**Six-axis hexapod motion platform**

**Who needs it, and why**
- Optics and instrument laboratories that build their own experiments. They must set a heavy instrument in all six directions, hold it there, and return to the same pose later.
- Their technicians bolt it down, wire it and repair it themselves.

**What it must do**
- Carry 50 kg, centred on the table.
- Travel from its middle position, one motion at a time: 70 mm sideways each way, 35 mm up and down, 12° roll and pitch, 15° yaw.
- Move the table at 40 mm/s in a straight line.
- Return to a pose within 0.05 mm once warm, also when the load on a leg reverses.
- Duty: short moves, then hours of holding.

**Safety**
- A power cut must not let the table sink.
- A wrong command or swapped plugs must not let the legs fold.
- Electrical equipment to EN 60204-1.

**Size and mass**
- Stands within a 650 mm circle, cables excepted.
- Table face no higher than 600 mm in its middle position.
- No more than 50 kg, so that three people can carry it.

**Must fit**
- Floor plates with M8 threads on a 62.5 mm square grid.
- Payload plates with M6 screws: eight equally spaced on each of the circles of 75, 100 and 125 mm, and four on 60 mm.
- 230 V single phase, 1.5 kW at most. Drives and controller stand in a separate cabinet on the floor.

**Surroundings and service**
- Indoors, 15 to 30 °C, light workshop dust.
- A damaged cable is changed from outside with hand tools.

**Volume and cost**
- 30 a year, built to order.
- Aim: €15,000 for parts and work, without the cabinet.
- Processes and suppliers are open.

## Design

**What the legs must carry**

1. **Four load cases.** In the middle position each leg leans so that 392 mm of its 420 mm is height. The payload puts 490 / (6 × 0.933) = 88 N on it. I estimate 230 N at the ends of travel and 560 N in the worst pose that the safety circuit will allow; both are to be tested. The fourth case is a motor at peak torque against an end stop: 1,800 N. That one sizes the joints.

2. **Stroke.** The eyes of a leg stand 151.4 mm apart in plan. A lift of 35 mm each way takes the leg from 388 to 453 mm, so a 60 mm stroke fails. I take 80 mm, from 378 to 458 mm between pins. That allows 40 mm of lift and 80 mm sideways.

**Six straight legs under a 600 mm table**

3. **Motor in line with the screw.** A motor beside the screw makes a shorter leg. But it needs a belt, two pulleys and a tensioner, six times over. The in-line leg puts the table at 527.5 mm, so the height limit permits it and the cost aim favours it.

4. **Motor and screw.** A stock 100 W servo gives 0.32 N m. On a 12 × 2 ball screw that is 2π × 0.32 × 0.9 / 0.002 = 905 N, against the 560 N from the payload. A 5 mm lead would give 362 N, too little. At 40 mm/s the 2 mm lead needs 1,200 rpm; the motor is rated for 3,000.

5. **Holding.** A ball screw runs back under load, so each motor has a spring-applied brake. Its 0.39 N m holds at least 2π × 0.39 / 0.002 = 1,225 N.

6. **Thrust path.** A preloaded angular-contact pair, 8 × 22 × 7, sits in an adapter that also carries the motor. A double disc coupling takes up their small offset. The 20 mm chromed rod runs in a lined bush at the top and on an acetal ring inside the tube.

**Joints without play**

7. **Swivel and pin, not ball joints.** With a ball at each end, a leg could spin about its own axis and drag its cables round, and the screw would need a key. A swivel crossed by a pin holds the screw's reaction. The rod is left unkeyed: 10° of twist changes the length by 2 × 10/360 = 0.06 mm, which the controller corrects.

8. **Three bearings per swivel.** The eye overhangs its block. With pressure centres 29 and 64.5 mm behind it, 1,800 N puts 1,800 × 64.5 / 35.5 = 3,300 N on the front. Two 7902 bearings in tandem are rated 5,000 N static; one alone is not enough. A third, back to back with them, preloads the set.

9. **A clamped race in each pin joint.** A sealed needle bearing runs on a hardened race, ground 0.002 to 0.005 mm over that bearing's gauged size. The pin's nut clamps the fork onto the race with 6 kN. Two faces at a friction of 0.12 hold 1,440 N, more than rated thrust or brake.

10. **Sloping seats.** On the base, a 30° seat brings the neutral leg to about 9° from square to its swivel; a flat seat would leave 21°. Under the table the leg meets the swivel at 56°, so part of the load runs along the shaft. The angular-contact set takes it. One block design serves all twelve places.

**A linkage that can fold inside its own stroke**

11. **Guard.** I estimate that the linkage folds when neighbouring legs differ by 67 mm, which is less than the stroke. End stops cannot prevent that. Hall switches in each tube therefore report a leg as short below 397.5 mm and long above 435 mm. Any short leg together with any long one opens the stop circuit. With the end switches at 377 and 459 mm, the greatest difference is 459 − 397.5 = 61.5 mm as it opens; on the brakes alone both legs can run on by 2 mm, to 65.5 mm. Full travel sideways, in roll, pitch or yaw leaves the shortest leg at 398.5 mm or more, and the lift takes all six in together, so normal work doesn't trip it.

12. **Ends of stroke.** Software limits come first, switches 1 mm beyond the stroke, and polyurethane buffers 3 mm beyond it. Metal would meet 4 mm later.

**Plates that three people can lift**

13. **Aluminium 6061.** A 500 × 20 mm disc weighs 10.6 kg in aluminium and 30.8 kg in steel. Steel would bring the platform from 41 to over 60 kg. Three bar handles stand between the wedges.

14. **Table.** It is 310 mm across, with a 12 mm web where the payload screws go. It carries nothing electric.

**Cables that a technician can change**

15. Two screened cables enter each leg's foot through M12 glands and lie loosely over the base. Each ends in a slim coupler just inside, which follows its gland out through the hole. The glands join the screens to the end cap. Every leg and the base have an earth screw on bare metal.

**Making, at 30 platforms a year**
- Base and table: plasma-cut discs, milled. At this volume a casting pattern and its machining fixtures would not pay.
- Joint blocks and covers (360 of each): milled from solid. The three bearings share one bored seat.
- Housings, cones, tubes, caps and adapters: turned aluminium. Related seats are cut in one chucking.
- Eye shafts and pins: 42CrMo4, turned. Races: 100Cr6, hardened and ground.
- Forks: C45, milled. Rods: C45, ground and chromed.
- Wear rings and tip guides: turned acetal. Buffers: turned polyurethane.
- Earth threads are cut after anodising, so they stay bare.
- Bought: servos, screws, bearings, couplings, bushes, wipers, glands, plugs and fasteners.

**Assembly**
1. Press each needle bearing into its eye, gauge it, grind its race and push that in. Build the twelve joint blocks.
2. Build each leg on the bench: thrust bearings and retainer, screw, motor, tube, board, housing, foot, cap, rod fork.
3. Dowel and screw the blocks to base and table; pin the legs to the base.
4. Lower the table onto a fixture with the rods run in 25 mm. Run each out over its eye and pin it.
5. Connect the cabinet; test earth, brakes, switches and guard; calibrate.

For service, the screw is greased through a port low in the tube. All ball and needle bearings are sealed.

**Check against the brief**
- Payload 50 kg: met by calculation, 905 N of thrust against an estimated 560 N from the payload and about a fifth more from table and rods.
- Travels: met one at a time, with 80 mm, 40 mm, 15° and 20°.
- Speed: met, 50 mm/s at the leg, which never outruns the table's 40 mm/s.
- Return within 0.05 mm: to be tested. Between 15 and 30 °C a leg's length changes by 1.5 × 0.07 = 0.1 mm, twice the limit. So a sensor on the switches' board in each tube reports the temperature through an eleventh core of the feedback cable, and the controller corrects the leg's length. The sensor's error of 0.5 K leaves 0.05 × 0.07 = 0.004 mm. It doesn't feel the housing: the 138 mm of aluminium there grow by 138 × 0.000023 = 0.003 mm for each degree that the motor makes them warmer than the tube. Some 16 degrees would use up the limit, so that heat must be worked out before release, as must the plates' growth and a leg's give when its load reverses.
- Duty: to be tested for heat; the brakes can hold with the motors off.
- Power cut: holding met by calculation, 1,225 N against 560 × 1.2 = 672 N; how far a moving table runs on while the brakes close is to be tested.
- Folding: open, with 65.5 mm against an estimated 67 mm. The fold must be worked out for all leg lengths, and the short switches set to trip earlier if needed, at up to 400 mm, which still leaves the brief's travels free; then to be tested with the cabinet.
- EN 60204-1: not shown; the cabinet's circuits must be designed to it, then tested.
- Circle: met, about 560 of 650 mm over the housings' screws. Height: met, 527.5 of 600 mm.
- Mass: met, 41 of 50 kg estimated.
- Floor and payload patterns: met, twelve M8 holes on the 62.5 mm grid; M6 threads, eight each on 75, 100 and 125 mm, four on 60 mm.
- Supply: to be tested; motors and brakes rate 6 × 107 = 642 W.
- 15 to 30 °C and dust: to be tested.
- Cable change from outside: met, a 9.9 mm coupler passes the gland's 10.4 mm thread.
- Cost: not costed; the parts list must be priced against the €15,000. Stock servos in line, no belts, no linear scales and one joint design serve it.

Trade-offs that I accept, but for the two marked open:
- Without linear scales, 10 K of warming lengthens a leg by roughly 0.07 mm, which the controller corrects from a single sensor in the tube.
- Only a wiper keeps dust off the rod; there are no bellows.
- The passive joints have no stops of their own and rely on controller and guard. Open: their swing must be worked out for all lengths that the guard lets through; if parts can meet, stops must be added.
- At peak thrust the clamped pivots can slip until the fitted pin bears. Open: the drives' peak must be cut to 1.4 times rated torque, 1,267 N.
- Each race fits only its own bearing.
- At 40 mm of lift the stroke is used to within 0.1 mm.

design.py (build123d, millimetres) builds the pieces and their assembly, and ends with product, the parts list, where each made piece names the folder of its shop programs. Its other words: bodies: what moves as one, the first standing still; joins: how the copies of a body hold; joints: a tree, each at 0 in the pose drawn; stops: copies that meet at the end of a range; loops: pins that close a linkage; couples: gears, screws, belts and cables; cables: drawn only; order: each copy with the way it comes from, and how far; show: about six seconds of the product at work; carries: the load of its use; yearly: how many are made in a year; spec: the ratings, loads, sizes and flows of such a product; drives: what moves each axis; tools: tool points with their payload; unit: two parts of one bought reducer or screw. Part 1 of 3:

FILE: design.py
"""Six-axis hexapod positioner: six inline servo cylinders, on twelve swivel-eye joints, between a round base and a round table."""

import math

from build123d import *


# ---- Pose
TABLE_HEIGHT = 520
TABLE_YAW = 11

# ---- Fits and threads
SLIP = 0.06  # play of a spigot, off the shaft
LEAD_IN = 0.5
EDGE = 0.3
PITCH = {3: 0.5, 4: 0.7, 5: 0.8, 6: 1, 8: 1.25}
CLEAR = {3: 3.4, 4: 4.5, 5: 5.5, 6: 6.6, 8: 9}
CAP_HEAD = {3: (5.5, 2.5), 4: (7, 3), 5: (8.5, 4), 6: (10, 5)}  # ISO 4762: head, key
SUNK_HEAD = 2.24  # ISO 10642: head over thread
DRILL_POINT = 140
FINE = 1  # pitch of the fine threads
NIP = 0.9  # a bearing cap stands so far off its housing, and so clamps the rings of a matched set, each up to 0.25 under its width (ISO 492)
# Screws are set with medium threadlocker, but for those that carry the earth: the earth, rim and adapter screws.

# ---- Seats of the joints, alike on base and table
SLOPE = 30
SEAT_LENGTH = 45  # up the slope
EYE_ALONG = 67  # from the slope's foot to the eye
EYE_ABOVE = 21  # from the seat to the eye
SEAT_RUN, SEAT_RISE = SEAT_LENGTH * math.cos(math.radians(SLOPE)), SEAT_LENGTH * math.sin(math.radians(SLOPE))
SEAT_THREAD = 9.5  # depth
DOWEL_D, DOWEL_L, DOWEL_DEPTH = 4, 12, 7
DOWEL_PRESS = 0.02  # its seat is reamed so much under
DOWEL_SEAT = DOWEL_D - DOWEL_PRESS

# ---- Base
BASE_D, BASE_T = 500, 20
BASE_EDGE = 1
BASE_PAIRS = (90, 210, 330)
BASE_FOOT = 186  # from the centre to the foot of each slope
BASE_SPREAD = 49  # half the distance within a pair
OPENING_D = 60
RELIEF_D, RELIEF_DEPTH = 90, 5  # under the opening
ANCHOR_PITCH, ANCHOR_TURN = 62.5, 30  # twelve holes for M8, round a square of 4 by 4
HANDLE_ANGLES = (30, 150, 270)
HANDLE_AT, HANDLE_SPAN, HANDLE_D, HANDLE_HIGH, HANDLE_BEND = 230, 105, 14, 38, 14
HANDLE_THREAD, HANDLE_SINK_D, HANDLE_SINK = 12, 11, 8

# ---- Table
TABLE_D, TABLE_T = 310, 28
TABLE_EDGE = 1
TABLE_PAIRS = (30, 150, 270)
TABLE_FOOT = 64
TABLE_SPREAD = 34
TABLE_WEB = 12  # over the recess in the underside
RECESS_CORNER = 12
RAMP_WIDE, RAMP_CORNER = 144, 6.5
PAD_OUT, PAD_DEEP, PAD_WIDE = 108, 20, 132
LOAD_CIRCLES, LOAD_ROWS, LOAD_INNER = (75, 100, 125), 8, 60  # M6 for the payload

# ---- Joint: x along the shaft with the eye at 0, z away from the seat
BLOCK_FRONT, BLOCK_L, BLOCK_W = -25, 40, 34
BLOCK_REAR = BLOCK_FRONT - BLOCK_L
FLANGE_W, FLANGE_T = 60, 6
BLOCK_SCREW_X, BLOCK_SCREW_Y = (-30, -60), 24
DOWEL_X = BLOCK_FRONT - BLOCK_L / 2
LIP_T, LIP_D, LIP_RELIEF, GAP_SEAL_D = 2, 24.5, 0.5, 19
# Three 7902 carry the overhung eye, two in tandem at the front and one back to back with them: at 1800 N the front two take 3300 N of their 5000 N static rating.
SWIVEL_BEARING = (15, 28, 7)
SPACER_L, SPACER_BORE, SLEEVE_D = 15, 24.5, 18.5  # the two spacers of a joint are ground together, equal within 0.002, so the set keeps its preload
FRONT_BEARING_X = BLOCK_FRONT - LIP_T  # its front face
TANDEM_BEARING_X = FRONT_BEARING_X - SWIVEL_BEARING[2]
REAR_BEARING_X = TANDEM_BEARING_X - SWIVEL_BEARING[2] - SPACER_L
SWIVEL_NUT_X = REAR_BEARING_X - SWIVEL_BEARING[2]
SWIVEL_NUT = (15, 21, 7)  # thread, outside, height
COVER_X = BLOCK_REAR - NIP
COVER_L, COVER_PLATE, COVER_SPIGOT = 13.5, 4, SWIVEL_NUT_X - COVER_X
HOOD_LOW, HOOD_CORNER = 12.5, 9  # clears the plate beside the seat
COVER_ROOM_D, COVER_ROOM, COVER_SCREW_AT, COVER_THREAD = 22.5, 8.5, 13, 7
SINK_D = 6  # counterbore for M3
EYE_D, EYE_W, EYE_BLEND = 21, 13.9, 3
NECK_D, EYE_FLAT_END, SHOULDER_FILLET = 18, -13, 0.3
SHAFT_END = SWIVEL_NUT_X - 9
WASHER, WASHER_SPIGOT = (10.2, 16, 1), 0.8
FORK_W, FORK_T, FORK_GAP, FORK_THROAT = 34, 20, 16, 18
ROD_FORK_L, FOOT_FORK_L = 24, 33  # from the pin to the root
STUD_D, STUD_PLAIN, STUD_THREAD, STUD_L = 10, 8, 8, 21
FOOT_SCREW_Y, FOOT_THREAD = 12.5, 10.5
PIN_HEAD_D, PIN_HEAD_T, PIN_KEY, PIN_SOCKET = 12, 5, 5, 3
PIN_THREAD, PIN_L = 6, 45
PIN_D, PIN_PLAIN = 7, 32  # the fitted shank runs through both cheeks and the race
PIN_RELIEF_D, PIN_RELIEF_FILLET = 4.5, 0.5  # behind the thread
PIN_PLAY = 0.02  # in the cheeks and the race, until the nut is tight
PIN_WASHER_T = 1.6

# ---- Sealed needle bearing HK1012 in each eye, on a hardened race that the fork clamps
# The cup takes its size from its seat, so the circle inside its needles comes out at 10.00 to 10.06. It is gauged once the cup is in, and each race is ground
# 0.002 to 0.005 over its own bearing and pushed in on the bench. At 9 N m the pin's nut draws the cheeks onto the race with 6 kN,
# which holds 1400 N by friction, more than motor (rated) or brake give; beyond that the fitted shank bears.
NEEDLE_BEARING_BORE = 10.03  # inside the needles, once pressed in: the middle of that span
RACE_PRELOAD, RACE_PLAY = 0.003, 0.02  # in the needles; between the cheeks, until the nut is tight
RACE_D, RACE_L = NEEDLE_BEARING_BORE + RACE_PRELOAD, FORK_GAP - RACE_PLAY
NEEDLE_BEARING_OD = 14  # outside diameter, before it is pressed in
NEEDLE_BEARING_L = 12  # width
NEEDLE_BEARING_N = 17  # needles
NEEDLE_BEARING_WALL = 0.5  # cup wall
NEEDLE_BEARING_SEAL = 2  # rim and lip seal at each end
NEEDLE_BEARING_NEEDLE = (NEEDLE_BEARING_OD - NEEDLE_BEARING_BORE) / 2 - NEEDLE_BEARING_WALL  # needle diameter
NEEDLE_SEAT = NEEDLE_BEARING_OD - 0.03  # reamed for a press fit

# ---- Cylinder: z along the strut from the housing's foot, x toward the cables
FOOT_PIN_Z = -31
HOUSING_D, HOUSING_L = 86, 123
HOUSING_BORE, END_CAP_D, END_CAP_T = 80, 82, 9
RIM_SCREWS, FOOT_SCREW_Z, NECK_SCREW_Z, RIM_THREAD = 4, 4.5, 119, 7
FORK_POCKET, POCKET_RELIEF = FOOT_PIN_Z + FOOT_FORK_L, 5
CABLE_TURN = 90  # from the cables to the fork's plane of swing: they come down beside the fork, one on each side of its pin
CABLE_X, CABLE_Y = 29.5, 13  # the two glands in the end cap, with room for a spanner on each
POWER_D, FEEDBACK_D = 6.4, 6  # screened flexing cables; their tightest bends, under the glands, have a radius of 23
# EMC glands M12 x 1.5, in threads that are cut after anodising: each grips its cable's sheath, and joins the braid to the end cap all round
GLAND_THREAD, GLAND_PITCH, GLAND_THREAD_L, GLAND_KEY, GLAND_HIGH = 12, 1.5, 6, 14, 19
GLAND_HEX, GLAND_NUT_Z, GLAND_DOME_Z, GLAND_NECK_D, GLAND_BORE = 4.6, 5.6, 12, 11.6, 7.3
COUPLER_Z, COUPLER_SIZE, COUPLER_CORNER = 12, (9, 6, 22), 1  # plug and socket at a cable's inner end; 9.9 over their corners, they pass the gland's thread
CONE_RIM_Z, CONE_TOP_Z = 130, 149
CONE_ROOM_D, CONE_ROOM_Z, CONE_ROOF_Z = 62, 134, 140
WAY_X, WAY_Y, WAY_D, ROOF_WAY_X, ROOF_WAY_D = 32, 8.5, 8, 18.5, 6  # for the limit board's lead
TUBE_D, TUBE_TOP_Z = 52, 291
TUBE_BORE, TUBE_THREAD = 37, 8
TUBE_PILOT_D, TUBE_FOOT_Z, TUBE_SEAM = 49, 146.5, 0.1  # the tube stands in a recess of the cone
TUBE_PCD, TUBE_SCREWS, TUBE_SCREW_TURN = 43, 6, 30
TUBE_DOWEL_D, TUBE_DOWEL_L, TUBE_DOWEL_DEPTH, TUBE_DOWEL_WAY = 3, 8, 5, 3.2  # clocks the tube
GROOVE_W, GROOVE_FROM, GROOVE_TO, GROOVE_THROAT = 8, 20.7, 22.5, 5  # T-slot for the limit board
GREASE_Z, GREASE_ANGLE, GREASE_THREAD, GREASE_PLUG_L = 165, 30, 3, 6  # with the rod run out, a grease gun's needle reaches the screw here; the plug seats on its sunk head
CAP_TOP_Z, BOSS_D, BOSS_TOP_Z, CAP_SINK = 303, 32, 306, 2.5
CAP_SPIGOT, CAP_LAND_D = 2, 21
BUSH, BUSH_OVERSIZE = (20, 23, 10), 0.05
WIPER, WIPER_LIP, WIPER_MOUTH = (20, 26, 3), 1, 24
WIPER_SQUEEZE = 0.4  # across, on the rod and in the groove

# ---- Drive: a stock flat servo of 60 mm frame, with its brake 82 long, shaft 8 x 25
MOTOR_FACE_Z, MOTOR_L, MOTOR_SQUARE, MOTOR_CORNER_D, MOTOR_FLANGE_T = 94, 82, 60, 79, 7
MOTOR_PILOT_D, MOTOR_PILOT_T, MOTOR_PCD, MOTOR_SHAFT_D, MOTOR_SHAFT_L, MOTOR_THREAD = 50, 3, 70, 8, 25, 10.5
BRAKE_L, ENCODER_L, ENCODER_D = 22, 28, 46
ROTOR_D, ROTOR_L, AIR_GAP = 28, 20, 0.5
TERMINAL_Y, TERMINAL_Z, TERMINAL_SIZE, BRAKE_OUTLET_Y, BRAKE_OUTLET = -10, 50, (6.5, 10, 10), 13.5, (4, 4, 6)
ENCODER_Z = MOTOR_FACE_Z - MOTOR_L
ADAPTER_D, ADAPTER_TOP_Z, ADAPTER_FLAT, ADAPTER_WEB_Z, BOARD_RELIEF = 79, 115, 30.5, 105, 1
ADAPTER_SCREW_X, ADAPTER_SCREW_Y, ADAPTER_THREAD = 9, 34.5, 10.5
LANTERN_D, LANTERN_TOP_Z, LANTERN_BORE, SHOULDER_Z, SHOULDER_BORE = 40, 134, 32, 137, 18
THRUST_BEARING = (8, 22, 7)  # 708
THRUST_Z = 140
RETAINER_Z = THRUST_Z + 2 * THRUST_BEARING[2]
ADAPTER_END_Z = RETAINER_Z - NIP
RETAINER_D, RETAINER_T, RETAINER_BORE, RETAINER_PCD, RETAINER_THREAD = 36.5, 4, 14, 28, 7
SPINDLE_NUT = (8, 15, 6)
COUPLING_Z, COUPLING_D, COUPLING_L, COUPLING_HUB, CLAMP_AT = 100, 29, 33, 9, 10
COUPLING_GAP, COUPLING_BORE = 3, 12  # a disc pack at each end of its spacer, so motor and screw may stand 0.15 out of line
KEY_HOLE_D, KEY_HOLE_Z = 6, COUPLING_Z + COUPLING_L - COUPLING_HUB / 2
SCREW_D, SCREW_LEAD, SCREW_TOP_Z, SCREW_END_D, SCREW_TIP_L = 12, 2, 281, 6, 10
GUIDE_D, GUIDE_L = 12.8, 7
# The buffers are of polyurethane, 95 Shore A. At 1800 N the lower gives 1.4 and the upper 0.6; metal would meet after 4.
BUFFER_SINK, LOWER_BUFFER, UPPER_BUFFER = 1, (14, 20, 5), (22, 30, 4)
LOWER_BUFFER_Z = RETAINER_Z + RETAINER_T - BUFFER_SINK

# ---- Rod: z from the underside of the ball nut's flange
NUT_D, NUT_L, NUT_FLANGE_D, NUT_FLANGE_T, NUT_PCD, NUT_SINK = 21, 28, 35, 6, 27, 3.2  # the screws' heads lie inside the flange
CARRIER_D, CARRIER_TOP_Z, RING_SEAT_D, CARRIER_THREAD = 35, 39, 33, 7
CARRIER_BOSS_D, CARRIER_BOSS = 29.5, 2  # it alone meets the upper buffer
WEAR_RING_ROOM, MAGNET_L, MAGNET_D = 14, 7, 36  # the wear ring's room keeps the magnet away from the nut's steel flange
WEAR_RING_PLAY = 0.2  # acetal grows by 0.1 more than the tube in 30 K
WEAR_RING_END_PLAY = 0.3  # the flange's screws clamp the carrier alone, never the ring or the magnet
WEAR_RING_L = WEAR_RING_ROOM - WEAR_RING_END_PLAY
ROD_D, ROD_TOP_Z, ROD_FLATS, ROD_FLAT_L = 20, 158, 17, 11
ROD_PLAY, CHROME = 0.03, 0.01  # f7 once plated
ROD_THREAD, ROD_THREAD_L, ROD_BORE, ROD_BORE_Z = 18, 10, 13, 131
ROD_LOCK_Z, CARRIER_LOCK_Z = ROD_TOP_Z - 4.5, CARRIER_TOP_Z - 6
ROD_PIN_Z = ROD_TOP_Z + ROD_FORK_L
NUT_LOW = LOWER_BUFFER_Z + LOWER_BUFFER[2]  # on the lower buffer
NUT_HIGH = TUBE_TOP_Z - UPPER_BUFFER[2] - CARRIER_TOP_Z  # on the upper buffer: 86 further, for a working stroke of 80
RING_TOP_Z = NUT_FLANGE_T + WEAR_RING_ROOM + MAGNET_L
MAGNET_Z = RING_TOP_Z - MAGNET_L
SWITCH_LEAD_D, BRAKE_LEAD_D, ENCODER_LEAD_D, MOTOR_LEAD_D, CABLE_BEND = 2, 2, 3, 4, 3.3

# ---- Limit board: x along the strut from the tube's foot, z toward the magnet
# Its unipolar Hall switches trip where the ring magnet's field changes sign, at its middle, and stay tripped for the next 11. The board's length places them within 0.3.
# The magnet is glued against the carrier's shoulder, and its north face looks toward the rod's fork.
LIMIT_L, LIMIT_W, LIMIT_T, LIMIT_CORNER = 144.3, 7.6, 1.6, 0.5
SWITCH_EARLY = 2  # the two limit switches, before their buffers
SHORT_FROM, LONG_FROM, ZONE_SWITCHES = -20.5, 17, 3  # from mid-stroke: a row of switches reports the strut as short, or long, from here to the buffer
MID_X = (NUT_LOW + NUT_HIGH) / 2 + MAGNET_Z + MAGNET_L / 2 - TUBE_FOOT_Z
SWITCH_X = [MID_X + way * ((NUT_HIGH - NUT_LOW) / 2 - SWITCH_EARLY) for way in (-1, 1)]
SHORT_X, LONG_X = ([start + (end - start) * n / ZONE_SWITCHES for n in range(ZONE_SWITCHES)] for start, end in zip((MID_X + SHORT_FROM, MID_X + LONG_FROM), SWITCH_X))
LIMIT_LEAD_X = 10  # its lead is soldered on below the wear ring's track
CHIP_X, CHIP, CHIP_FEET = MID_X, (3, 3, 1.1), (4.9, 2.3, 0.2)  # the temperature sensor, between the short and the long row; the controller corrects the strut's length by it

# ---- Feedback board: x across, y along the strut
BOARD_W, BOARD_L, BOARD_T, BOARD_CORNER = 42, 36, 1.6, 2
BOARD_SCREW_X, BOARD_SCREW_Y, BOARD_SCREW_Z, BOARD_HOLE, BOARD_THREAD = 17, 14, 110, 3.2, 5.5
SOCKET_DEEP, SOCKET_HIGH, SOCKET_PITCH = 6, 4.25, 1.25  # JST GH
FEEDBACK_SOCKET_X, ENCODER_SOCKET_X, LIMIT_SOCKET_X = 7.5, -8, 6.75
SOCKET_Y = BOARD_L / 2 - SOCKET_DEEP / 2

# ---- Earth points, one in each end cap and one on the base
# A spot face and its thread are cut after anodising. A serrated washer lies on that bare metal, the ring terminal on it, and an M4 screw clamps both.
CAP_EARTH_R, CAP_EARTH_ANGLE, CAP_EARTH_HEADING = 33, -70, 30
BASE_EARTH_AT, BASE_EARTH_HEADING = (150, 85), -45
EARTH_SPOT_D, EARTH_THREAD, EARTH_WASHER, RIM_WASHER = 10, 8.5, (4.3, 8, 0.5), (6, 0.4)
LUG, LUG_L, LUG_BARREL = (4.3, 8, 0.8), 12, (2.3, 3.9, 5)  # DIN 46234 4-2.5
CAP_EARTH_D, BASE_EARTH_D = 2.4, 3.6  # leads of 1.5 and 2.5 mm2

# ---- Plugs at the cabinet's end
PLUG_D, PLUG_L, PLUG_X, PLUG_Y, PLUG_PITCH, PLUG_STAGGER = 20, 52, 540, -40, 14, 90

LOW = (Align.CENTER, Align.CENTER, Align.MIN)
HIGH = (Align.CENTER, Align.CENTER, Align.MAX)


# ======== Features

def contour(section):
    """The corners (r, z) of a half section that is given as (diameter, z) or (diameter, z, chamfer)."""
    points = [(c[0] / 2, c[1]) for c in section]
    result = []
    for k, corner in enumerate(section):
        here = points[k]
        if len(corner) == 2:
            result.append(here)
            continue
        for other in (points[k - 1], points[(k + 1) % len(points)]):
            share = corner[2] / math.dist(here, other)
            result.append(tuple(a + (b - a) * share for a, b in zip(here, other)))
    return result


def half_section(section):
    """The sketch that is revolved about z."""
    with BuildSketch(Plane.XZ) as sketch:
        with BuildLine():
            Polyline(*contour(section), close=True)
        make_face()
    return sketch.sketch


def ring_section(bore, outside, height, edge=EDGE, z=0):
    return [(bore, z, edge), (outside, z, edge), (outside, z + height, edge), (bore, z + height, edge)]


def point_length(d):
    return d / 2 / math.tan(math.radians(DRILL_POINT / 2))


def drilled_depth(size, depth):
    return depth + 2 * PITCH[size]


def bore_out(*steps):
    """Cuts a hole along -z at the present places; steps are (diameter, depth) from the mouth inward."""
    with BuildPart(mode=Mode.PRIVATE) as cutter:
        revolve(half_section([(0, 0), *((d, -depth) for d, depth in steps), *([(0, -steps[-1][1])] if steps[-1][0] else [])]), Axis.Z)
    add(cutter.part, mode=Mode.SUBTRACT)


def plain_hole(d, depth, mouth=0):
    bore_out(*([(d + 2 * mouth, 0)] if mouth else []), (d, mouth), (d, depth))


def tapped_hole(size, depth, mouth=EDGE):
    core, floor = size - PITCH[size], drilled_depth(size, depth)
    bore_out(*([(size + 2 * mouth, 0)] if mouth else []), (size, mouth), (size, depth), (core, depth), (core, floor), (0, floor + point_length(core)))


def dowel_hole(d=DOWEL_D, depth=DOWEL_DEPTH):
    seat, pilot, floor = d - DOWEL_PRESS, d - 0.2, depth + 1
    bore_out((seat + 2 * EDGE, 0), (seat, EDGE), (seat, depth), (pilot, depth), (pilot, floor), (0, floor + point_length(pilot)))


def earth_point():
    plain_hole(EARTH_SPOT_D, EARTH_WASHER[2])
    with Locations((0, 0, -EARTH_WASHER[2])):
        tapped_hole(4, EARTH_THREAD, 0)


def sink_d(size):
    return round(SUNK_HEAD * size + 0.25, 1)


def countersunk_hole(size, depth):
    bore_out((sink_d(size), 0), (CLEAR[size], (sink_d(size) - CLEAR[size]) / 2), (CLEAR[size], depth))


def counterbored_hole(size, depth, sink, sink_depth):
    bore_out((sink, 0), (sink, sink_depth), (CLEAR[size], sink_depth), (CLEAR[size], depth))


def circle_of(pcd, count, start=0):
    return [(pcd / 2 * math.cos(math.radians(start + 360 * k / count)), pcd / 2 * math.sin(math.radians(start + 360 * k / count))) for k in range(count)]


def on_top(points, z):
    return [Pos(x, y, z) for x, y in points]


def beneath(points, z):
    return [Pos(x, y, z) * Rot(180, 0, 0) for x, y in points]


def round_about(d, z, count=1):
    """Places on a cylinder, with z pointing out of it."""
    return [Rot(0, 0, 360 * k / count) * Pos(d / 2, 0, z) * Rot(0, 90, 0) for k in range(count)]


# ======== Patterns

ANCHORS = [tuple((Rot(0, 0, ANCHOR_TURN) * Pos(ANCHOR_PITCH * (i - 1.5), ANCHOR_PITCH * (j - 1.5))).position)[:2] for i in range(4) for j in range(4) if {i, j} & {0, 3}]
HANDLE_FEET = [tuple((Rot(0, 0, a) * Pos(HANDLE_AT, side * HANDLE_SPAN / 2)).position)[:2] for a in HANDLE_ANGLES for side in (-1, 1)]
LOAD_HOLES = [p for pcd in LOAD_CIRCLES for p in circle_of(pcd, LOAD_ROWS)] + circle_of(LOAD_INNER, LOAD_ROWS // 2, 45)
BLOCK_SCREWS = [(x, side * BLOCK_SCREW_Y) for x in BLOCK_SCREW_X for side in (-1, 1)]
DOWELS = [(DOWEL_X, side * BLOCK_SCREW_Y) for side in (-1, 1)]
COVER_SCREWS = [(i * COVER_SCREW_AT, j * COVER_SCREW_AT) for i in (-1, 1) for j in (-1, 1)]
FOOT_SCREWS = [(0, side * FOOT_SCREW_Y) for side in (-1, 1)]
CABLE_SIDE = Rot(0, 0, -CABLE_TURN)  # the cylinder's frame, in that of its end cap and housing
CABLE_HOLES = [(CABLE_X, side * CABLE_Y) for side in (-1, 1)]  # power, feedback
GLAND_SEATS = [CABLE_SIDE * place for place in beneath(CABLE_HOLES, 0)]
NECK_SEATS = [CABLE_SIDE.inverse() * place for place in round_about(HOUSING_BORE, NECK_SCREW_Z, RIM_SCREWS)]
GREASE_PORT = Rot(0, 0, GREASE_ANGLE) * round_about(TUBE_D, GREASE_Z)[0]
GREASE_SEAT = (sink_d(GREASE_THREAD) - GREASE_THREAD) / 2
TUBE_DOWEL_AT = [(-TUBE_PCD / 2, 0)]
GROOVE = [(x, side * width / 2) for side in (1, -1) for x, width in [(0, GROOVE_THROAT), (GROOVE_FROM, GROOVE_THROAT), (GROOVE_FROM, GROOVE_W), (GROOVE_TO, GROOVE_W)][::side]][::-1]
TUBE_HOLES = circle_of(TUBE_PCD, TUBE_SCREWS, TUBE_SCREW_TURN)
MOTOR_HOLES = circle_of(MOTOR_PCD, 4, 45)
ADAPTER_HOLES = [(i * ADAPTER_SCREW_X, j * ADAPTER_SCREW_Y) for i in (-1, 1) for j in (-1, 1)]
RETAINER_HOLES = circle_of(RETAINER_PCD, 4, 45)
NUT_HOLES = circle_of(NUT_PCD, 4, 45)
BOARD_HOLES = [(side * BOARD_SCREW_X, BOARD_SCREW_Y) for side in (-1, 1)]
CAP_EARTH = CABLE_SIDE * Pos(*circle_of(2 * CAP_EARTH_R, 1, CAP_EARTH_ANGLE)[0], END_CAP_T) * Rot(0, 0, CAP_EARTH_HEADING)
BASE_EARTH = Pos(*BASE_EARTH_AT, BASE_T) * Rot(0, 0, BASE_EARTH_HEADING)
BOARD_PLACE = Plane((ADAPTER_FLAT, 0, BOARD_SCREW_Z - BOARD_SCREW_Y), x_dir=(0, 1, 0), z_dir=(1, 0, 0)).location
LIMIT_PLACE = Plane(((GROOVE_FROM + GROOVE_TO + LIMIT_T) / 2, 0, TUBE_FOOT_Z), x_dir=(0, 0, 1), z_dir=(-1, 0, 0)).location

# A slope has x running up it from its foot, and z out of its face.
BASE_SLOPES = [Rot(0, 0, a) * Pos(BASE_FOOT, 0, BASE_T) * Rot(0, -SLOPE, 0) for a in BASE_PAIRS]
TABLE_SLOPES = [Rot(0, 0, a) * Pos(TABLE_FOOT, 0, -TABLE_WEB) * Rot(180, 0, 0) * Rot(0, -SLOPE, 0) for a in TABLE_PAIRS]


def seat_places(points, spread):
    """A block's holes on its slope, for both blocks of a pair."""
    return [(EYE_ALONG + x, side * spread + y) for side in (-1, 1) for x, y in points]


# ======== Base and table

def make_base():
    top = BASE_T + SEAT_RISE
    with BuildPart() as base:
        revolve(half_section([(OPENING_D, RELIEF_DEPTH), (RELIEF_D, RELIEF_DEPTH), (RELIEF_D, 0), (BASE_D, 0, BASE_EDGE), (BASE_D, top, BASE_EDGE), (OPENING_D, top)]), Axis.Z)
        with BuildSketch(Plane.XY.offset(BASE_T)):  # the floor between the three wedges
            RegularPolygon(BASE_FOOT, 3, major_radius=False, rotation=BASE_PAIRS[0] + 60)
        extrude(amount=SEAT_RISE, mode=Mode.SUBTRACT)
        for slope in BASE_SLOPES:
            with BuildSketch(Plane(slope)):
                Rectangle(2 * SEAT_LENGTH, BASE_D, align=(Align.MIN, Align.CENTER))
            extrude(amount=SEAT_LENGTH, mode=Mode.SUBTRACT)
        with Locations(*[slope * Pos(*p) for slope in BASE_SLOPES for p in seat_places(BLOCK_SCREWS, BASE_SPREAD)]):
            tapped_hole(5, SEAT_THREAD)
        with Locations(*[slope * Pos(*p) for slope in BASE_SLOPES for p in seat_places(DOWELS, BASE_SPREAD)]):
            dowel_hole()
        with Locations(*on_top(ANCHORS, BASE_T)):
            plain_hole(CLEAR[8], BASE_T, EDGE)
        with Locations(*beneath(HANDLE_FEET, 0)):
            counterbored_hole(6, BASE_T, HANDLE_SINK_D, HANDLE_SINK)
        with Locations(BASE_EARTH):
            earth_point()
    return base.part


def make_table():
    """Its top face lies on z = 0."""
    pad_z = -TABLE_WEB - SEAT_RISE
    with BuildPart() as table:
        revolve(half_section([(0, -TABLE_T), (TABLE_D, -TABLE_T, TABLE_EDGE), (TABLE_D, 0, TABLE_EDGE), (0, 0)]), Axis.Z)
        with BuildSketch(Plane.XY.offset(pad_z)):  # a pad over each pair of blocks
            with PolarLocations(PAD_OUT - PAD_DEEP / 2, 3, start_angle=TABLE_PAIRS[0]):
                Rectangle(PAD_DEEP, PAD_WIDE)
        extrude(amount=-TABLE_T - pad_z)
        with BuildSketch(Plane.XY.offset(-TABLE_WEB)) as recess:
            RegularPolygon(TABLE_FOOT, 3, major_radius=False, rotation=TABLE_PAIRS[0] + 60)
            fillet(recess.vertices(), RECESS_CORNER)
        extrude(amount=-SEAT_RISE, mode=Mode.SUBTRACT)
        for slope in TABLE_SLOPES:
            with BuildSketch(Plane(slope)):
                RectangleRounded(2 * SEAT_LENGTH, RAMP_WIDE, RAMP_CORNER, align=(Align.MIN, Align.CENTER))
            extrude(amount=SEAT_LENGTH, mode=Mode.SUBTRACT)
        with Locations(*[slope * Pos(*p) for slope in TABLE_SLOPES for p in seat_places(BLOCK_SCREWS, TABLE_SPREAD)]):
            tapped_hole(5, SEAT_THREAD)
        with Locations(*[slope * Pos(*p) for slope in TABLE_SLOPES for p in seat_places(DOWELS, TABLE_SPREAD)]):
            dowel_hole()
        with Locations(*on_top(LOAD_HOLES, 0)):  # M6, tapped through the web
            plain_hole(6, TABLE_WEB + 2, EDGE)
    return table.part


def make_handle():
    half = HANDLE_SPAN / 2
    with BuildPart() as handle:
        with BuildLine(Plane.YZ) as bow:
            FilletPolyline((-half, 0), (-half, HANDLE_HIGH), (half, HANDLE_HIGH), (half, 0), radius=HANDLE_BEND)
        with BuildSketch():
            with Locations((0, -half)):
                Circle(HANDLE_D / 2)
        sweep(path=bow.line)
        with Locations(*beneath([(0, -half), (0, half)], 0)):
            tapped_hole(6, HANDLE_THREAD)
    return handle.part


# ======== Joint

def make_joint_block():
    half = BLOCK_W / 2
    with BuildPart() as block:
        with BuildSketch(Plane.YZ.offset(BLOCK_REAR)) as end:
            with Locations((0, -EYE_ABOVE)):
                Rectangle(FLANGE_W, FLANGE_T, align=(Align.CENTER, Align.MIN))
                Rectangle(BLOCK_W, EYE_ABOVE + half, align=(Align.CENTER, Align.MIN))
            chamfer(end.vertices().group_by(Axis.Y)[-1], LEAD_IN)
        extrude(amount=BLOCK_L)
        with Locations(Pos(BLOCK_REAR, 0, 0) * Rot(0, -90, 0)):
            seat, deep = SWIVEL_BEARING[1], BLOCK_L - LIP_T
            bore_out((seat + 2 * LEAD_IN, 0), (seat, LEAD_IN), (seat, deep), (LIP_D, deep), (LIP_D, deep + LIP_RELIEF), (GAP_SEAL_D, deep + LIP_RELIEF), (GAP_SEAL_D, BLOCK_L))
            with Locations(*COVER_SCREWS):
                tapped_hole(3, COVER_THREAD)
        with Locations(*beneath(BLOCK_SCREWS, -EYE_ABOVE)):
            plain_hole(CLEAR[5], FLANGE_T, EDGE)
        with Locations(*beneath(DOWELS, -EYE_ABOVE)):
            plain_hole(DOWEL_D, FLANGE_T, EDGE)
    return block.part


HOOD = [(-BLOCK_W / 2, BLOCK_W / 2), (-BLOCK_W / 2, HOOD_CORNER - HOOD_LOW), (HOOD_CORNER - BLOCK_W / 2, -HOOD_LOW),
        (BLOCK_W / 2 - HOOD_CORNER, -HOOD_LOW), (BLOCK_W / 2, HOOD_CORNER - HOOD_LOW), (BLOCK_W / 2, BLOCK_W / 2)]


def make_block_cover():
    """Its flange starts at z = 0; its spigot clamps the outer rings."""
    with BuildPart() as cover:
        with BuildSketch():
            Rectangle(BLOCK_W, BLOCK_W)
        extrude(amount=COVER_PLATE)
        with BuildSketch(Plane.XY.offset(COVER_PLATE)):
            Polygon(*HOOD, align=None)
        extrude(amount=COVER_L - COVER_PLATE)
        revolve(half_section([(0, 0), (0, -COVER_SPIGOT), (SWIVEL_BEARING[1] - SLIP, -COVER_SPIGOT, EDGE), (SWIVEL_BEARING[1] - SLIP, 0)]), Axis.Z)
        with Locations(*beneath([(0, 0)], -COVER_SPIGOT)):  # room for the lock nut
            plain_hole(COVER_ROOM_D, COVER_SPIGOT + COVER_ROOM)
        with Locations(*on_top(COVER_SCREWS, COVER_L)):
            counterbored_hole(3, COVER_L, SINK_D, COVER_L - COVER_PLATE)
    return cover.part


OUTER_SPACER = ring_section(SPACER_BORE, SWIVEL_BEARING[1] - SLIP, SPACER_L)
INNER_SPACER = ring_section(SWIVEL_BEARING[0] + 0.1, SLEEVE_D, SPACER_L)


def make_outer_spacer():
    with BuildPart() as spacer:
        revolve(half_section(OUTER_SPACER), Axis.Z)
    return spacer.part


def make_inner_spacer():
    with BuildPart() as spacer:
        revolve(half_section(INNER_SPACER), Axis.Z)
    return spacer.part


SHAFT_RELIEF_Z = SWIVEL_NUT_X + 1  # the thread runs out under the rear inner ring
EYE_SHAFT = [(0, SHAFT_END), (SWIVEL_NUT[0], SHAFT_END, 0.8), (SWIVEL_NUT[0], SHAFT_RELIEF_Z - 2), (SWIVEL_NUT[0] - 1.6, SHAFT_RELIEF_Z - 2), (SWIVEL_NUT[0] - 1.6, SHAFT_RELIEF_Z),
             (SWIVEL_BEARING[0], SHAFT_RELIEF_Z, EDGE), (SWIVEL_BEARING[0], FRONT_BEARING_X), (NECK_D, FRONT_BEARING_X, EDGE), (NECK_D, 0), (0, 0)]


def make_eye_shaft():
    """Of quenched and tempered bar; it runs along z, with the eye's bore along y."""
    with BuildPart() as shaft:
        revolve(half_section(EYE_SHAFT), Axis.Z)
        fillet(shaft.edges().filter_by(GeomType.CIRCLE).filter_by_position(Axis.Z, FRONT_BEARING_X, FRONT_BEARING_X).sort_by(SortBy.RADIUS)[0], SHOULDER_FILLET)
        Sphere(EYE_D / 2)
        fillet(shaft.edges().filter_by(GeomType.CIRCLE).filter_by(lambda edge: edge.radius < EYE_D / 2 - 1).sort_by(Axis.Z)[-1], EYE_BLEND)
        for side in (-90, 90):
            with Locations(Rot(side, 0, 0) * Pos(0, 0, EYE_W / 2)):
                Box(2 * EYE_D, -2 * EYE_FLAT_END, EYE_D, align=LOW, mode=Mode.SUBTRACT)
                plain_hole(NEEDLE_SEAT, EYE_W, EDGE)
    return shaft.part


WASHER_PILOT_D = NEEDLE_SEAT - SLIP
THRUST_WASHER = [(WASHER[0], -WASHER_SPIGOT), (WASHER_PILOT_D, -WASHER_SPIGOT), (WASHER_PILOT_D, 0), (WASHER[1], 0), (WASHER[1], WASHER[2], LEAD_IN), (WASHER[0], WASHER[2], EDGE)]


def make_thrust_washer():
    """It lies on the eye's flat at z = 0."""
    with BuildPart() as washer:
        revolve(half_section(THRUST_WASHER), Axis.Z)
    return washer.part


RACE = ring_section(PIN_D, RACE_D, RACE_L)


def make_pivot_race():
    """The needles run on it"""
    with BuildPart() as race:
        revolve(half_section(RACE), Axis.Z)
    return race.part


def fork(length):
    """The pin runs along y through the origin; the root lies at z = -length."""
    with BuildPart() as part:
        with BuildSketch(Plane.XZ):
            Circle(FORK_T / 2)
            Rectangle(FORK_T, length, align=(Align.CENTER, Align.MAX))
        extrude(amount=FORK_W / 2, both=True)
        with Locations((0, 0, -FORK_THROAT)):
            Box(2 * FORK_T, FORK_GAP, 2 * FORK_THROAT, align=LOW, mode=Mode.SUBTRACT)
        with BuildSketch() as lead_in:  # for the eye, round the cheeks' ends
            with Locations((FORK_T / 2 - LEAD_IN, 0)):
                Polygon((0, -FORK_GAP / 2), (2 * LEAD_IN, -FORK_GAP / 2 - 2 * LEAD_IN), (2 * LEAD_IN, FORK_GAP / 2 + 2 * LEAD_IN), (0, FORK_GAP / 2), align=None)
        revolve(lead_in.sketch, -Axis.Y, 180, mode=Mode.SUBTRACT)
        with Locations(*[Rot(side, 0, 0) * Pos(0, 0, FORK_W / 2) for side in (-90, 90)]):
            plain_hole(PIN_D, FORK_W / 2, EDGE)
    return part.part


def make_foot_fork():
    with BuildPart() as part:
        add(fork(FOOT_FORK_L))
        with Locations(*beneath(FOOT_SCREWS, -FOOT_FORK_L)):
            tapped_hole(5, FOOT_THREAD)
    return part.part


STUD_RELIEF_Z = -ROD_FORK_L - STUD_PLAIN + 0.5
STUD = [(0, -ROD_FORK_L - STUD_L), (STUD_THREAD, -ROD_FORK_L - STUD_L, 0.9), (STUD_THREAD, STUD_RELIEF_Z - 2.5), (STUD_THREAD - 2, STUD_RELIEF_Z - 2.5), (STUD_THREAD - 2, STUD_RELIEF_Z),
        (STUD_D - ROD_PLAY, STUD_RELIEF_Z, LEAD_IN), (STUD_D - ROD_PLAY, -ROD_FORK_L), (0, -ROD_FORK_L)]


def make_rod_fork():
    with BuildPart() as part:
        add(fork(ROD_FORK_L))
        revolve(half_section(STUD), Axis.Z)  # pilot and M8 stud
    return part.part


PIN = [(0, -PIN_L), (PIN_THREAD, -PIN_L, 0.8), (PIN_THREAD, -PIN_PLAIN - 2), (PIN_RELIEF_D, -PIN_PLAIN - 2), (PIN_RELIEF_D, -PIN_PLAIN), (PIN_D - PIN_PLAY, -PIN_PLAIN, LEAD_IN),
       (PIN_D - PIN_PLAY, 0), (PIN_HEAD_D, 0, EDGE), (PIN_HEAD_D, PIN_HEAD_T, LEAD_IN), (0, PIN_HEAD_T)]
PIN_CHIP_ROOM = 0.5


def make_pivot_pin():
    with BuildPart() as pin:
        revolve(half_section(PIN), Axis.Z)
        fillet(pin.edges().filter_by(GeomType.CIRCLE).filter_by(lambda edge: math.isclose(2 * edge.radius, PIN_RELIEF_D)), PIN_RELIEF_FILLET)
        with Locations((0, 0, PIN_HEAD_T)):
            bore_out((PIN_KEY, 0), (PIN_KEY, PIN_SOCKET + PIN_CHIP_ROOM), (0, PIN_SOCKET + PIN_CHIP_ROOM + point_length(PIN_KEY)))
        with BuildSketch(Plane.XY.offset(PIN_HEAD_T)):
            RegularPolygon(PIN_KEY / 2 + 0.02, 6, major_radius=False)
        extrude(amount=-PIN_SOCKET, mode=Mode.SUBTRACT)
    return pin.part


# ======== Cylinder

END_CAP = [(0, 0), (END_CAP_D - SLIP, 0, LEAD_IN), (END_CAP_D - SLIP, END_CAP_T, EDGE), (0, END_CAP_T)]
POCKET_CORNERS = [(i * (FORK_T / 2 - 1), j * (FORK_W / 2 - 1)) for i in (-1, 1) for j in (-1, 1)]


def make_end_cap():
    """The fork's pin runs along y."""
    with BuildPart() as cap:
        revolve(half_section(END_CAP), Axis.Z)
        with BuildSketch():  # locates and clocks the foot fork
            Rectangle(FORK_T + SLIP, FORK_W + SLIP)
            with Locations(*POCKET_CORNERS):
                Circle(POCKET_RELIEF / 2)
        extrude(amount=FORK_POCKET, mode=Mode.SUBTRACT)
        with Locations(*on_top(FOOT_SCREWS, END_CAP_T)):
            countersunk_hole(5, END_CAP_T)
        with Locations(*GLAND_SEATS):  # M12 x 1.5, tapped through
            plain_hole(GLAND_THREAD, END_CAP_T, EDGE)
        with Locations(*round_about(END_CAP_D, FOOT_SCREW_Z, RIM_SCREWS)):
            tapped_hole(3, RIM_THREAD, 0)
        with Locations(CAP_EARTH):
            earth_point()
    return cap.part


HOUSING = [(END_CAP_D, 0, LEAD_IN), (HOUSING_D, 0, EDGE), (HOUSING_D, HOUSING_L, EDGE), (HOUSING_BORE, HOUSING_L, LEAD_IN), (HOUSING_BORE, END_CAP_T), (END_CAP_D, END_CAP_T)]


def make_motor_housing():
    wall = (HOUSING_D - HOUSING_BORE) / 2
    with BuildPart() as housing:
        revolve(half_section(HOUSING), Axis.Z)
        with Locations(*round_about(HOUSING_D, FOOT_SCREW_Z, RIM_SCREWS)):
            plain_hole(CLEAR[3], wall + 1)
        with Locations(*round_about(HOUSING_D, NECK_SCREW_Z, RIM_SCREWS)):
            countersunk_hole(3, wall + 1)
    return housing.part


CONE = [(CONE_ROOM_D, ADAPTER_TOP_Z, LEAD_IN), (HOUSING_BORE - SLIP, ADAPTER_TOP_Z, LEAD_IN), (HOUSING_BORE - SLIP, HOUSING_L), (HOUSING_D, HOUSING_L, EDGE), (HOUSING_D, CONE_RIM_Z), (TUBE_D, CONE_TOP_Z),
        (TUBE_PILOT_D, CONE_TOP_Z, EDGE), (TUBE_PILOT_D, TUBE_FOOT_Z), (TUBE_BORE, TUBE_FOOT_Z, EDGE), (TUBE_BORE, CONE_ROOF_Z, EDGE), (TUBE_D, CONE_ROOF_Z), (CONE_ROOM_D, CONE_ROOM_Z)]


def make_cone():
    with BuildPart() as cone:
        revolve(half_section(CONE), Axis.Z)
        with Locations(*beneath(TUBE_HOLES, CONE_ROOF_Z)):
            plain_hole(CLEAR[3], TUBE_FOOT_Z - CONE_ROOF_Z)
        with Locations(*beneath(TUBE_DOWEL_AT, CONE_ROOF_Z)):
            plain_hole(TUBE_DOWEL_WAY, TUBE_FOOT_Z - CONE_ROOF_Z)
        with Locations(*beneath(ADAPTER_HOLES, ADAPTER_TOP_Z)):
            tapped_hole(4, ADAPTER_THREAD)
        with Locations(*beneath([(WAY_X, WAY_Y)], ADAPTER_TOP_Z)):
            plain_hole(WAY_D, CONE_RIM_Z - ADAPTER_TOP_Z)
        with Locations(*beneath([(ROOF_WAY_X, 0)], CONE_ROOF_Z)):
            plain_hole(ROOF_WAY_D, TUBE_FOOT_Z - CONE_ROOF_Z)
        with Locations(*NECK_SEATS):
            plain_hole(3, (HOUSING_BORE - CONE_ROOM_D) / 2 + 1)  # M3, tapped through
    return cone.part


# The neck centres in the cone alone, and stands clear in the tube.
ADAPTER = [(MOTOR_PILOT_D, MOTOR_FACE_Z, LEAD_IN), (ADAPTER_D, MOTOR_FACE_Z, LEAD_IN), (ADAPTER_D, ADAPTER_TOP_Z, LEAD_IN), (LANTERN_D, ADAPTER_TOP_Z), (LANTERN_D, LANTERN_TOP_Z - 1.5), (TUBE_BORE - SLIP, LANTERN_TOP_Z),
           (TUBE_BORE - SLIP, TUBE_FOOT_Z - 1), (RETAINER_D, TUBE_FOOT_Z), (RETAINER_D, ADAPTER_END_Z, LEAD_IN), (THRUST_BEARING[1], ADAPTER_END_Z, EDGE), (THRUST_BEARING[1], THRUST_Z),
           (SHOULDER_BORE, THRUST_Z), (SHOULDER_BORE, SHOULDER_Z), (LANTERN_BORE, SHOULDER_Z), (LANTERN_BORE, ADAPTER_WEB_Z, LEAD_IN), (MOTOR_PILOT_D, ADAPTER_WEB_Z)]


def make_motor_adapter():
    """It takes the motor (pilot 50, four M5 on 70), the coupling and the thrust bearings"""
    with BuildPart() as adapter:
        revolve(half_section(ADAPTER), Axis.Z)
        with Locations((ADAPTER_FLAT, 0, MOTOR_FACE_Z)):  # the board's seat
            Box(ADAPTER_D, ADAPTER_D, ADAPTER_TOP_Z - MOTOR_FACE_Z, align=(Align.MIN, Align.CENTER, Align.MIN), mode=Mode.SUBTRACT)
        with Locations((ADAPTER_FLAT - BOARD_RELIEF, 0, MOTOR_FACE_Z)):  # clears the board's copper
            Box(ADAPTER_D, ADAPTER_D, ADAPTER_WEB_Z - MOTOR_FACE_Z, align=(Align.MIN, Align.CENTER, Align.MIN), mode=Mode.SUBTRACT)
        with Locations(*beneath(MOTOR_HOLES, MOTOR_FACE_Z)):
            tapped_hole(5, MOTOR_THREAD)
        with Locations(*beneath(ADAPTER_HOLES, MOTOR_FACE_Z)):
            plain_hole(CLEAR[4], ADAPTER_TOP_Z - MOTOR_FACE_Z)
        with Locations(*on_top(RETAINER_HOLES, ADAPTER_END_Z)):
            tapped_hole(3, RETAINER_THREAD)
        with Locations(*[BOARD_PLACE * Pos(*p) for p in BOARD_HOLES]):
            tapped_hole(3, BOARD_THREAD)
        with Locations(Pos(LANTERN_D / 2, CLAMP_AT, KEY_HOLE_Z) * Rot(0, 90, 0)):  # for the key of the coupling's clamp
            plain_hole(KEY_HOLE_D, LANTERN_D / 2 - 6)
    return adapter.part


RETAINER = [(SHOULDER_BORE, 0), (RETAINER_D, 0, EDGE), (RETAINER_D, RETAINER_T, EDGE), (LOWER_BUFFER[1], RETAINER_T, EDGE), (LOWER_BUFFER[1], RETAINER_T - BUFFER_SINK),
            (RETAINER_BORE, RETAINER_T - BUFFER_SINK), (RETAINER_BORE, 0.5), (SHOULDER_BORE, 0.5)]


def make_bearing_retainer():
    with BuildPart() as retainer:
        revolve(half_section(RETAINER), Axis.Z)
        with Locations(*on_top(RETAINER_HOLES, RETAINER_T)):
            countersunk_hole(3, RETAINER_T)
    return retainer.part


TUBE = [(TUBE_BORE, TUBE_FOOT_Z, LEAD_IN), (TUBE_PILOT_D - SLIP, TUBE_FOOT_Z, EDGE), (TUBE_PILOT_D - SLIP, CONE_TOP_Z + TUBE_SEAM), (TUBE_D, CONE_TOP_Z + TUBE_SEAM, EDGE), (TUBE_D, TUBE_TOP_Z, EDGE),
        (TUBE_BORE, TUBE_TOP_Z, LEAD_IN)]


def make_tube():
    with BuildPart() as tube:
        revolve(half_section(TUBE), Axis.Z)
        with BuildSketch(Plane.XY.offset(TUBE_FOOT_Z)):
            Polygon(*GROOVE, align=None)
        extrude(amount=TUBE_TOP_Z - TUBE_FOOT_Z, mode=Mode.SUBTRACT)
        with Locations(*on_top(TUBE_HOLES, TUBE_TOP_Z), *beneath(TUBE_HOLES, TUBE_FOOT_Z)):
            tapped_hole(3, TUBE_THREAD)
        with Locations(*beneath(TUBE_DOWEL_AT, TUBE_FOOT_Z)):
            dowel_hole(TUBE_DOWEL_D, TUBE_DOWEL_DEPTH)
        with Locations(GREASE_PORT):
            plain_hole(GREASE_THREAD, (TUBE_D - TUBE_BORE) / 2 + 1, GREASE_SEAT)  # M3, tapped through and countersunk
    return tube.part


CAP_FOOT_Z, WIPER_Z = TUBE_TOP_Z - CAP_SPIGOT, BOSS_TOP_Z - WIPER_LIP - WIPER[2]
TUBE_CAP = [(UPPER_BUFFER[1], CAP_FOOT_Z, EDGE), (TUBE_BORE - SLIP, CAP_FOOT_Z, LEAD_IN), (TUBE_BORE - SLIP, TUBE_TOP_Z), (TUBE_D, TUBE_TOP_Z, EDGE), (TUBE_D, CAP_TOP_Z, LEAD_IN), (BOSS_D, CAP_TOP_Z), (BOSS_D, BOSS_TOP_Z, LEAD_IN),
            (WIPER_MOUTH, BOSS_TOP_Z, LEAD_IN), (WIPER_MOUTH, WIPER_Z + WIPER[2]), (WIPER[1], WIPER_Z + WIPER[2]), (WIPER[1], WIPER_Z),
            (CAP_LAND_D, WIPER_Z), (CAP_LAND_D, TUBE_TOP_Z + BUSH[2]), (BUSH[1], TUBE_TOP_Z + BUSH[2]), (BUSH[1], TUBE_TOP_Z, LEAD_IN), (UPPER_BUFFER[1], TUBE_TOP_Z)]

def make_tube_cap():
    with BuildPart() as cap:
        revolve(half_section(TUBE_CAP), Axis.Z)
        with Locations(*on_top(TUBE_HOLES, CAP_TOP_Z)):
            counterbored_hole(3, CAP_TOP_Z - TUBE_TOP_Z, SINK_D, CAP_SINK)
    return cap.part



CARRIER = [(NUT_D, NUT_FLANGE_T, LEAD_IN), (RING_SEAT_D - SLIP, NUT_FLANGE_T, EDGE), (RING_SEAT_D - SLIP, RING_TOP_Z), (CARRIER_D, RING_TOP_Z, EDGE), (CARRIER_D, CARRIER_TOP_Z - CARRIER_BOSS, LEAD_IN),
           (CARRIER_BOSS_D, CARRIER_TOP_Z - CARRIER_BOSS), (CARRIER_BOSS_D, CARRIER_TOP_Z, EDGE), (ROD_THREAD, CARRIER_TOP_Z), (ROD_THREAD, NUT_L + 0.5), (NUT_D, NUT_L + 0.5)]


def make_nut_carrier():
    with BuildPart() as carrier:
        revolve(half_section(CARRIER), Axis.Z)
        with Locations(*beneath(NUT_HOLES, NUT_FLANGE_T)):
            tapped_hole(3, CARRIER_THREAD, 0)
        with Locations(*round_about(CARRIER_D, CARRIER_LOCK_Z)):
            plain_hole(4, CARRIER_D / 2 - 5)  # M4, tapped through
    return carrier.part


WEAR_RING = ring_section(RING_SEAT_D, TUBE_BORE - WEAR_RING_PLAY, WEAR_RING_L)
TIP_GUIDE = ring_section(SCREW_END_D, GUIDE_D, GUIDE_L)
LOWER_BUFFER_RING = ring_section(LOWER_BUFFER[0], LOWER_BUFFER[1] - 0.1, LOWER_BUFFER[2])
UPPER_BUFFER_RING = ring_section(UPPER_BUFFER[0], UPPER_BUFFER[1] - 0.1, UPPER_BUFFER[2])


def make_wear_ring():
    with BuildPart() as ring:
        revolve(half_section(WEAR_RING), Axis.Z)
    return ring.part


def make_tip_guide():
    with BuildPart() as guide:
        revolve(half_section(TIP_GUIDE), Axis.Z)
    return guide.part


def make_lower_buffer():
    with BuildPart() as buffer:
        revolve(half_section(LOWER_BUFFER_RING), Axis.Z)
    return buffer.part


def make_upper_buffer():
    with BuildPart() as buffer:
        revolve(half_section(UPPER_BUFFER_RING), Axis.Z)
    return buffer.part


ROD_FOOT_Z, ROD_SOCKET_Z = CARRIER_TOP_Z - ROD_THREAD_L, ROD_TOP_Z - STUD_PLAIN
ROD_GROUND_D = ROD_D - ROD_PLAY - 2 * CHROME
ROD_BORE_END_Z = ROD_BORE_Z + point_length(ROD_BORE - STUD_THREAD)
ROD = [(ROD_BORE, ROD_FOOT_Z, LEAD_IN), (ROD_THREAD, ROD_FOOT_Z, 0.8), (ROD_THREAD, CARRIER_TOP_Z - 2), (ROD_THREAD - 1.6, CARRIER_TOP_Z - 2), (ROD_THREAD - 1.6, CARRIER_TOP_Z), (ROD_GROUND_D, CARRIER_TOP_Z, EDGE),
       (ROD_GROUND_D, ROD_TOP_Z, LEAD_IN), (STUD_D, ROD_TOP_Z, LEAD_IN), (STUD_D, ROD_SOCKET_Z), (STUD_THREAD, ROD_SOCKET_Z), (STUD_THREAD, ROD_BORE_END_Z), (ROD_BORE, ROD_BORE_Z)]


def make_rod():
    with BuildPart() as rod:
        revolve(half_section(ROD), Axis.Z)
        with Locations(*round_about(ROD_FLATS, ROD_TOP_Z, 2)):  # spanner flats
            Box(2 * ROD_FLAT_L, ROD_D, ROD_D, align=LOW, mode=Mode.SUBTRACT)
        with Locations(*round_about(ROD_FLATS, ROD_LOCK_Z)):
            plain_hole(3, ROD_FLATS / 2)  # M3, tapped through
    return rod.part


def make_feedback_board():
    """It gathers the encoder and the limit board's five lines into one cable"""
    with BuildPart() as board:
        with BuildSketch():
            RectangleRounded(BOARD_W, BOARD_L, BOARD_CORNER)
            with Locations(*BOARD_HOLES):
                Circle(BOARD_HOLE / 2, mode=Mode.SUBTRACT)
        extrude(amount=BOARD_T)
    return board.part


def make_limit_board():
    """It slides into the tube's T-slot, between cone and cap"""
    with BuildPart() as board:
        with BuildSketch():
            RectangleRounded(LIMIT_L, LIMIT_W, LIMIT_CORNER, align=(Align.MIN, Align.CENTER))
        extrude(amount=LIMIT_T)
    return board.part


# ======== Bought units

def make_servo_stator():
    """Flange and winding case of the 60 mm servo; its face lies on z = 0."""
    length = MOTOR_L - BRAKE_L - ENCODER_L
    with BuildPart() as stator:
        extrude(servo_outline(), -length)
        with BuildSketch():
            Rectangle(MOTOR_SQUARE, MOTOR_SQUARE)
            Circle(MOTOR_CORNER_D / 2, mode=Mode.INTERSECT)
            with Locations(*MOTOR_HOLES):
                Circle(CLEAR[5] / 2, mode=Mode.SUBTRACT)
        extrude(amount=-MOTOR_FLANGE_T)
        revolve(half_section([(0, 0), (MOTOR_PILOT_D - ROD_PLAY, 0), (MOTOR_PILOT_D - ROD_PLAY, MOTOR_PILOT_T, LEAD_IN), (0, MOTOR_PILOT_T)]), Axis.Z)
        with Locations((0, 0, MOTOR_PILOT_T)):
            plain_hole(MOTOR_SHAFT_D + SLIP, MOTOR_PILOT_T + length)
        with Locations((0, 0, AIR_GAP - MOTOR_FLANGE_T)):
            Cylinder(ROTOR_D / 2 + AIR_GAP, ROTOR_L + 2 * AIR_GAP, align=HIGH, mode=Mode.SUBTRACT)
    return stator.part


def servo_outline():
    with BuildSketch() as outline:
        Rectangle(MOTOR_SQUARE, MOTOR_SQUARE)
        with PolarLocations(MOTOR_PCD / 2 + 5, 4, start_angle=45):  # channels for the screws and their key
            SlotOverall(20, 10, mode=Mode.SUBTRACT)
    return outline.sketch


def make_servo_brake():
    with BuildPart() as brake:
        extrude(servo_outline(), BRAKE_L)
        with Locations((MOTOR_SQUARE / 2, TERMINAL_Y, TERMINAL_Z - ENCODER_Z - ENCODER_L)):  # terminal box of the windings
            Box(*TERMINAL_SIZE, align=(Align.MIN, Align.CENTER, Align.MIN))
        with Locations((MOTOR_SQUARE / 2, BRAKE_OUTLET_Y, BRAKE_L)):
            Box(*BRAKE_OUTLET, align=(Align.MIN, Align.CENTER, Align.MAX))
        with Locations((0, 0, BRAKE_L)):
            plain_hole(MOTOR_SHAFT_D + SLIP, BRAKE_L)
    return brake.part


def make_servo_encoder():
    with BuildPart() as encoder:
        Cylinder(ENCODER_D / 2, ENCODER_L, align=LOW)
        fillet(encoder.edges().group_by(Axis.Z)[0], 3)
        with Locations((0, 0, ENCODER_L)):
            plain_hole(MOTOR_SHAFT_D + SLIP, ENCODER_L / 2)
    return encoder.part


def make_servo_shaft():
    tail = ENCODER_L / 2 + 1 - MOTOR_L
    with BuildPart() as shaft:
        revolve(half_section([(0, tail), (MOTOR_SHAFT_D, tail), (MOTOR_SHAFT_D, MOTOR_SHAFT_L, LEAD_IN), (0, MOTOR_SHAFT_L)]), Axis.Z)
        with Locations((0, 0, -MOTOR_FLANGE_T)):
            Cylinder(ROTOR_D / 2, ROTOR_L, align=HIGH)
    return shaft.part


def make_coupling():
    with BuildPart() as coupling:
        for z, bore in ((0, MOTOR_SHAFT_D), (COUPLING_L - COUPLING_HUB, SCREW_END_D)):  # the clamp hubs
            revolve(half_section(ring_section(bore, COUPLING_D, COUPLING_HUB, z=z)), Axis.Z)
            with Locations((0, 0, z)):
                Box(1, COUPLING_D, COUPLING_HUB, align=(Align.CENTER, Align.MIN, Align.MIN), mode=Mode.SUBTRACT)
            with Locations(Pos(COUPLING_D / 2, CLAMP_AT, z + COUPLING_HUB / 2) * Rot(0, 90, 0)):
                plain_hole(5, COUPLING_D / 2 - 4)
                with Locations((0, 0, 4 - COUPLING_D / 2)):
                    Cylinder(2.25, 2.5, align=LOW)
        spacer_z = COUPLING_HUB + COUPLING_GAP
        revolve(half_section(ring_section(COUPLING_BORE, COUPLING_D, COUPLING_L - 2 * spacer_z, z=spacer_z)), Axis.Z)
        for z, to_hub in ((spacer_z - COUPLING_GAP / 2, -1), (COUPLING_L - spacer_z + COUPLING_GAP / 2, 1)):  # the two disc packs and their bolts
            with BuildSketch(Plane.XY.offset(z)):
                Circle(COUPLING_D / 2 - 0.5)
                Circle(COUPLING_BORE / 2, mode=Mode.SUBTRACT)
            extrude(amount=0.5, both=True)
            for way, start in ((to_hub, 135), (-to_hub, 45)):
                with BuildSketch(Plane.XY.offset(z)):
                    with PolarLocations(COUPLING_D / 2 - 3.5, 2, start_angle=start):
                        Circle(2.5)
                extrude(amount=way * COUPLING_GAP / 2)
    return coupling.part


SCREW_FOOT_Z, SCREW_THREAD_Z = COUPLING_Z + COUPLING_L - COUPLING_HUB, THRUST_Z - SPINDLE_NUT[2] - 0.5
CLIP_Z = SCREW_TOP_Z + GUIDE_L


def make_ball_screw():
    journal, tip = THRUST_BEARING[0], SCREW_END_D - ROD_PLAY
    with BuildPart() as screw:
        revolve(half_section([(0, SCREW_FOOT_Z), (SCREW_END_D, SCREW_FOOT_Z, LEAD_IN), (SCREW_END_D, SCREW_THREAD_Z), (journal, SCREW_THREAD_Z, LEAD_IN), (journal, RETAINER_Z), (SCREW_D, RETAINER_Z, EDGE),
                              (SCREW_D, SCREW_TOP_Z, LEAD_IN), (tip, SCREW_TOP_Z), (tip, CLIP_Z), (5, CLIP_Z), (5, CLIP_Z + 0.75), (tip, CLIP_Z + 0.75),
                              (tip, SCREW_TOP_Z + SCREW_TIP_L, LEAD_IN), (0, SCREW_TOP_Z + SCREW_TIP_L)]), Axis.Z)
    return screw.part


def make_ball_nut():
    with BuildPart() as nut:
        revolve(half_section([(SCREW_D + 0.1, 0), (NUT_FLANGE_D, 0, EDGE), (NUT_FLANGE_D, NUT_FLANGE_T), (NUT_D - ROD_PLAY, NUT_FLANGE_T), (NUT_D - ROD_PLAY, NUT_L, LEAD_IN), (SCREW_D + 0.1, NUT_L)]), Axis.Z)
        with Locations(*beneath(NUT_HOLES, 0)):
            counterbored_hole(3, NUT_FLANGE_T, SINK_D, NUT_SINK)
    return nut.part
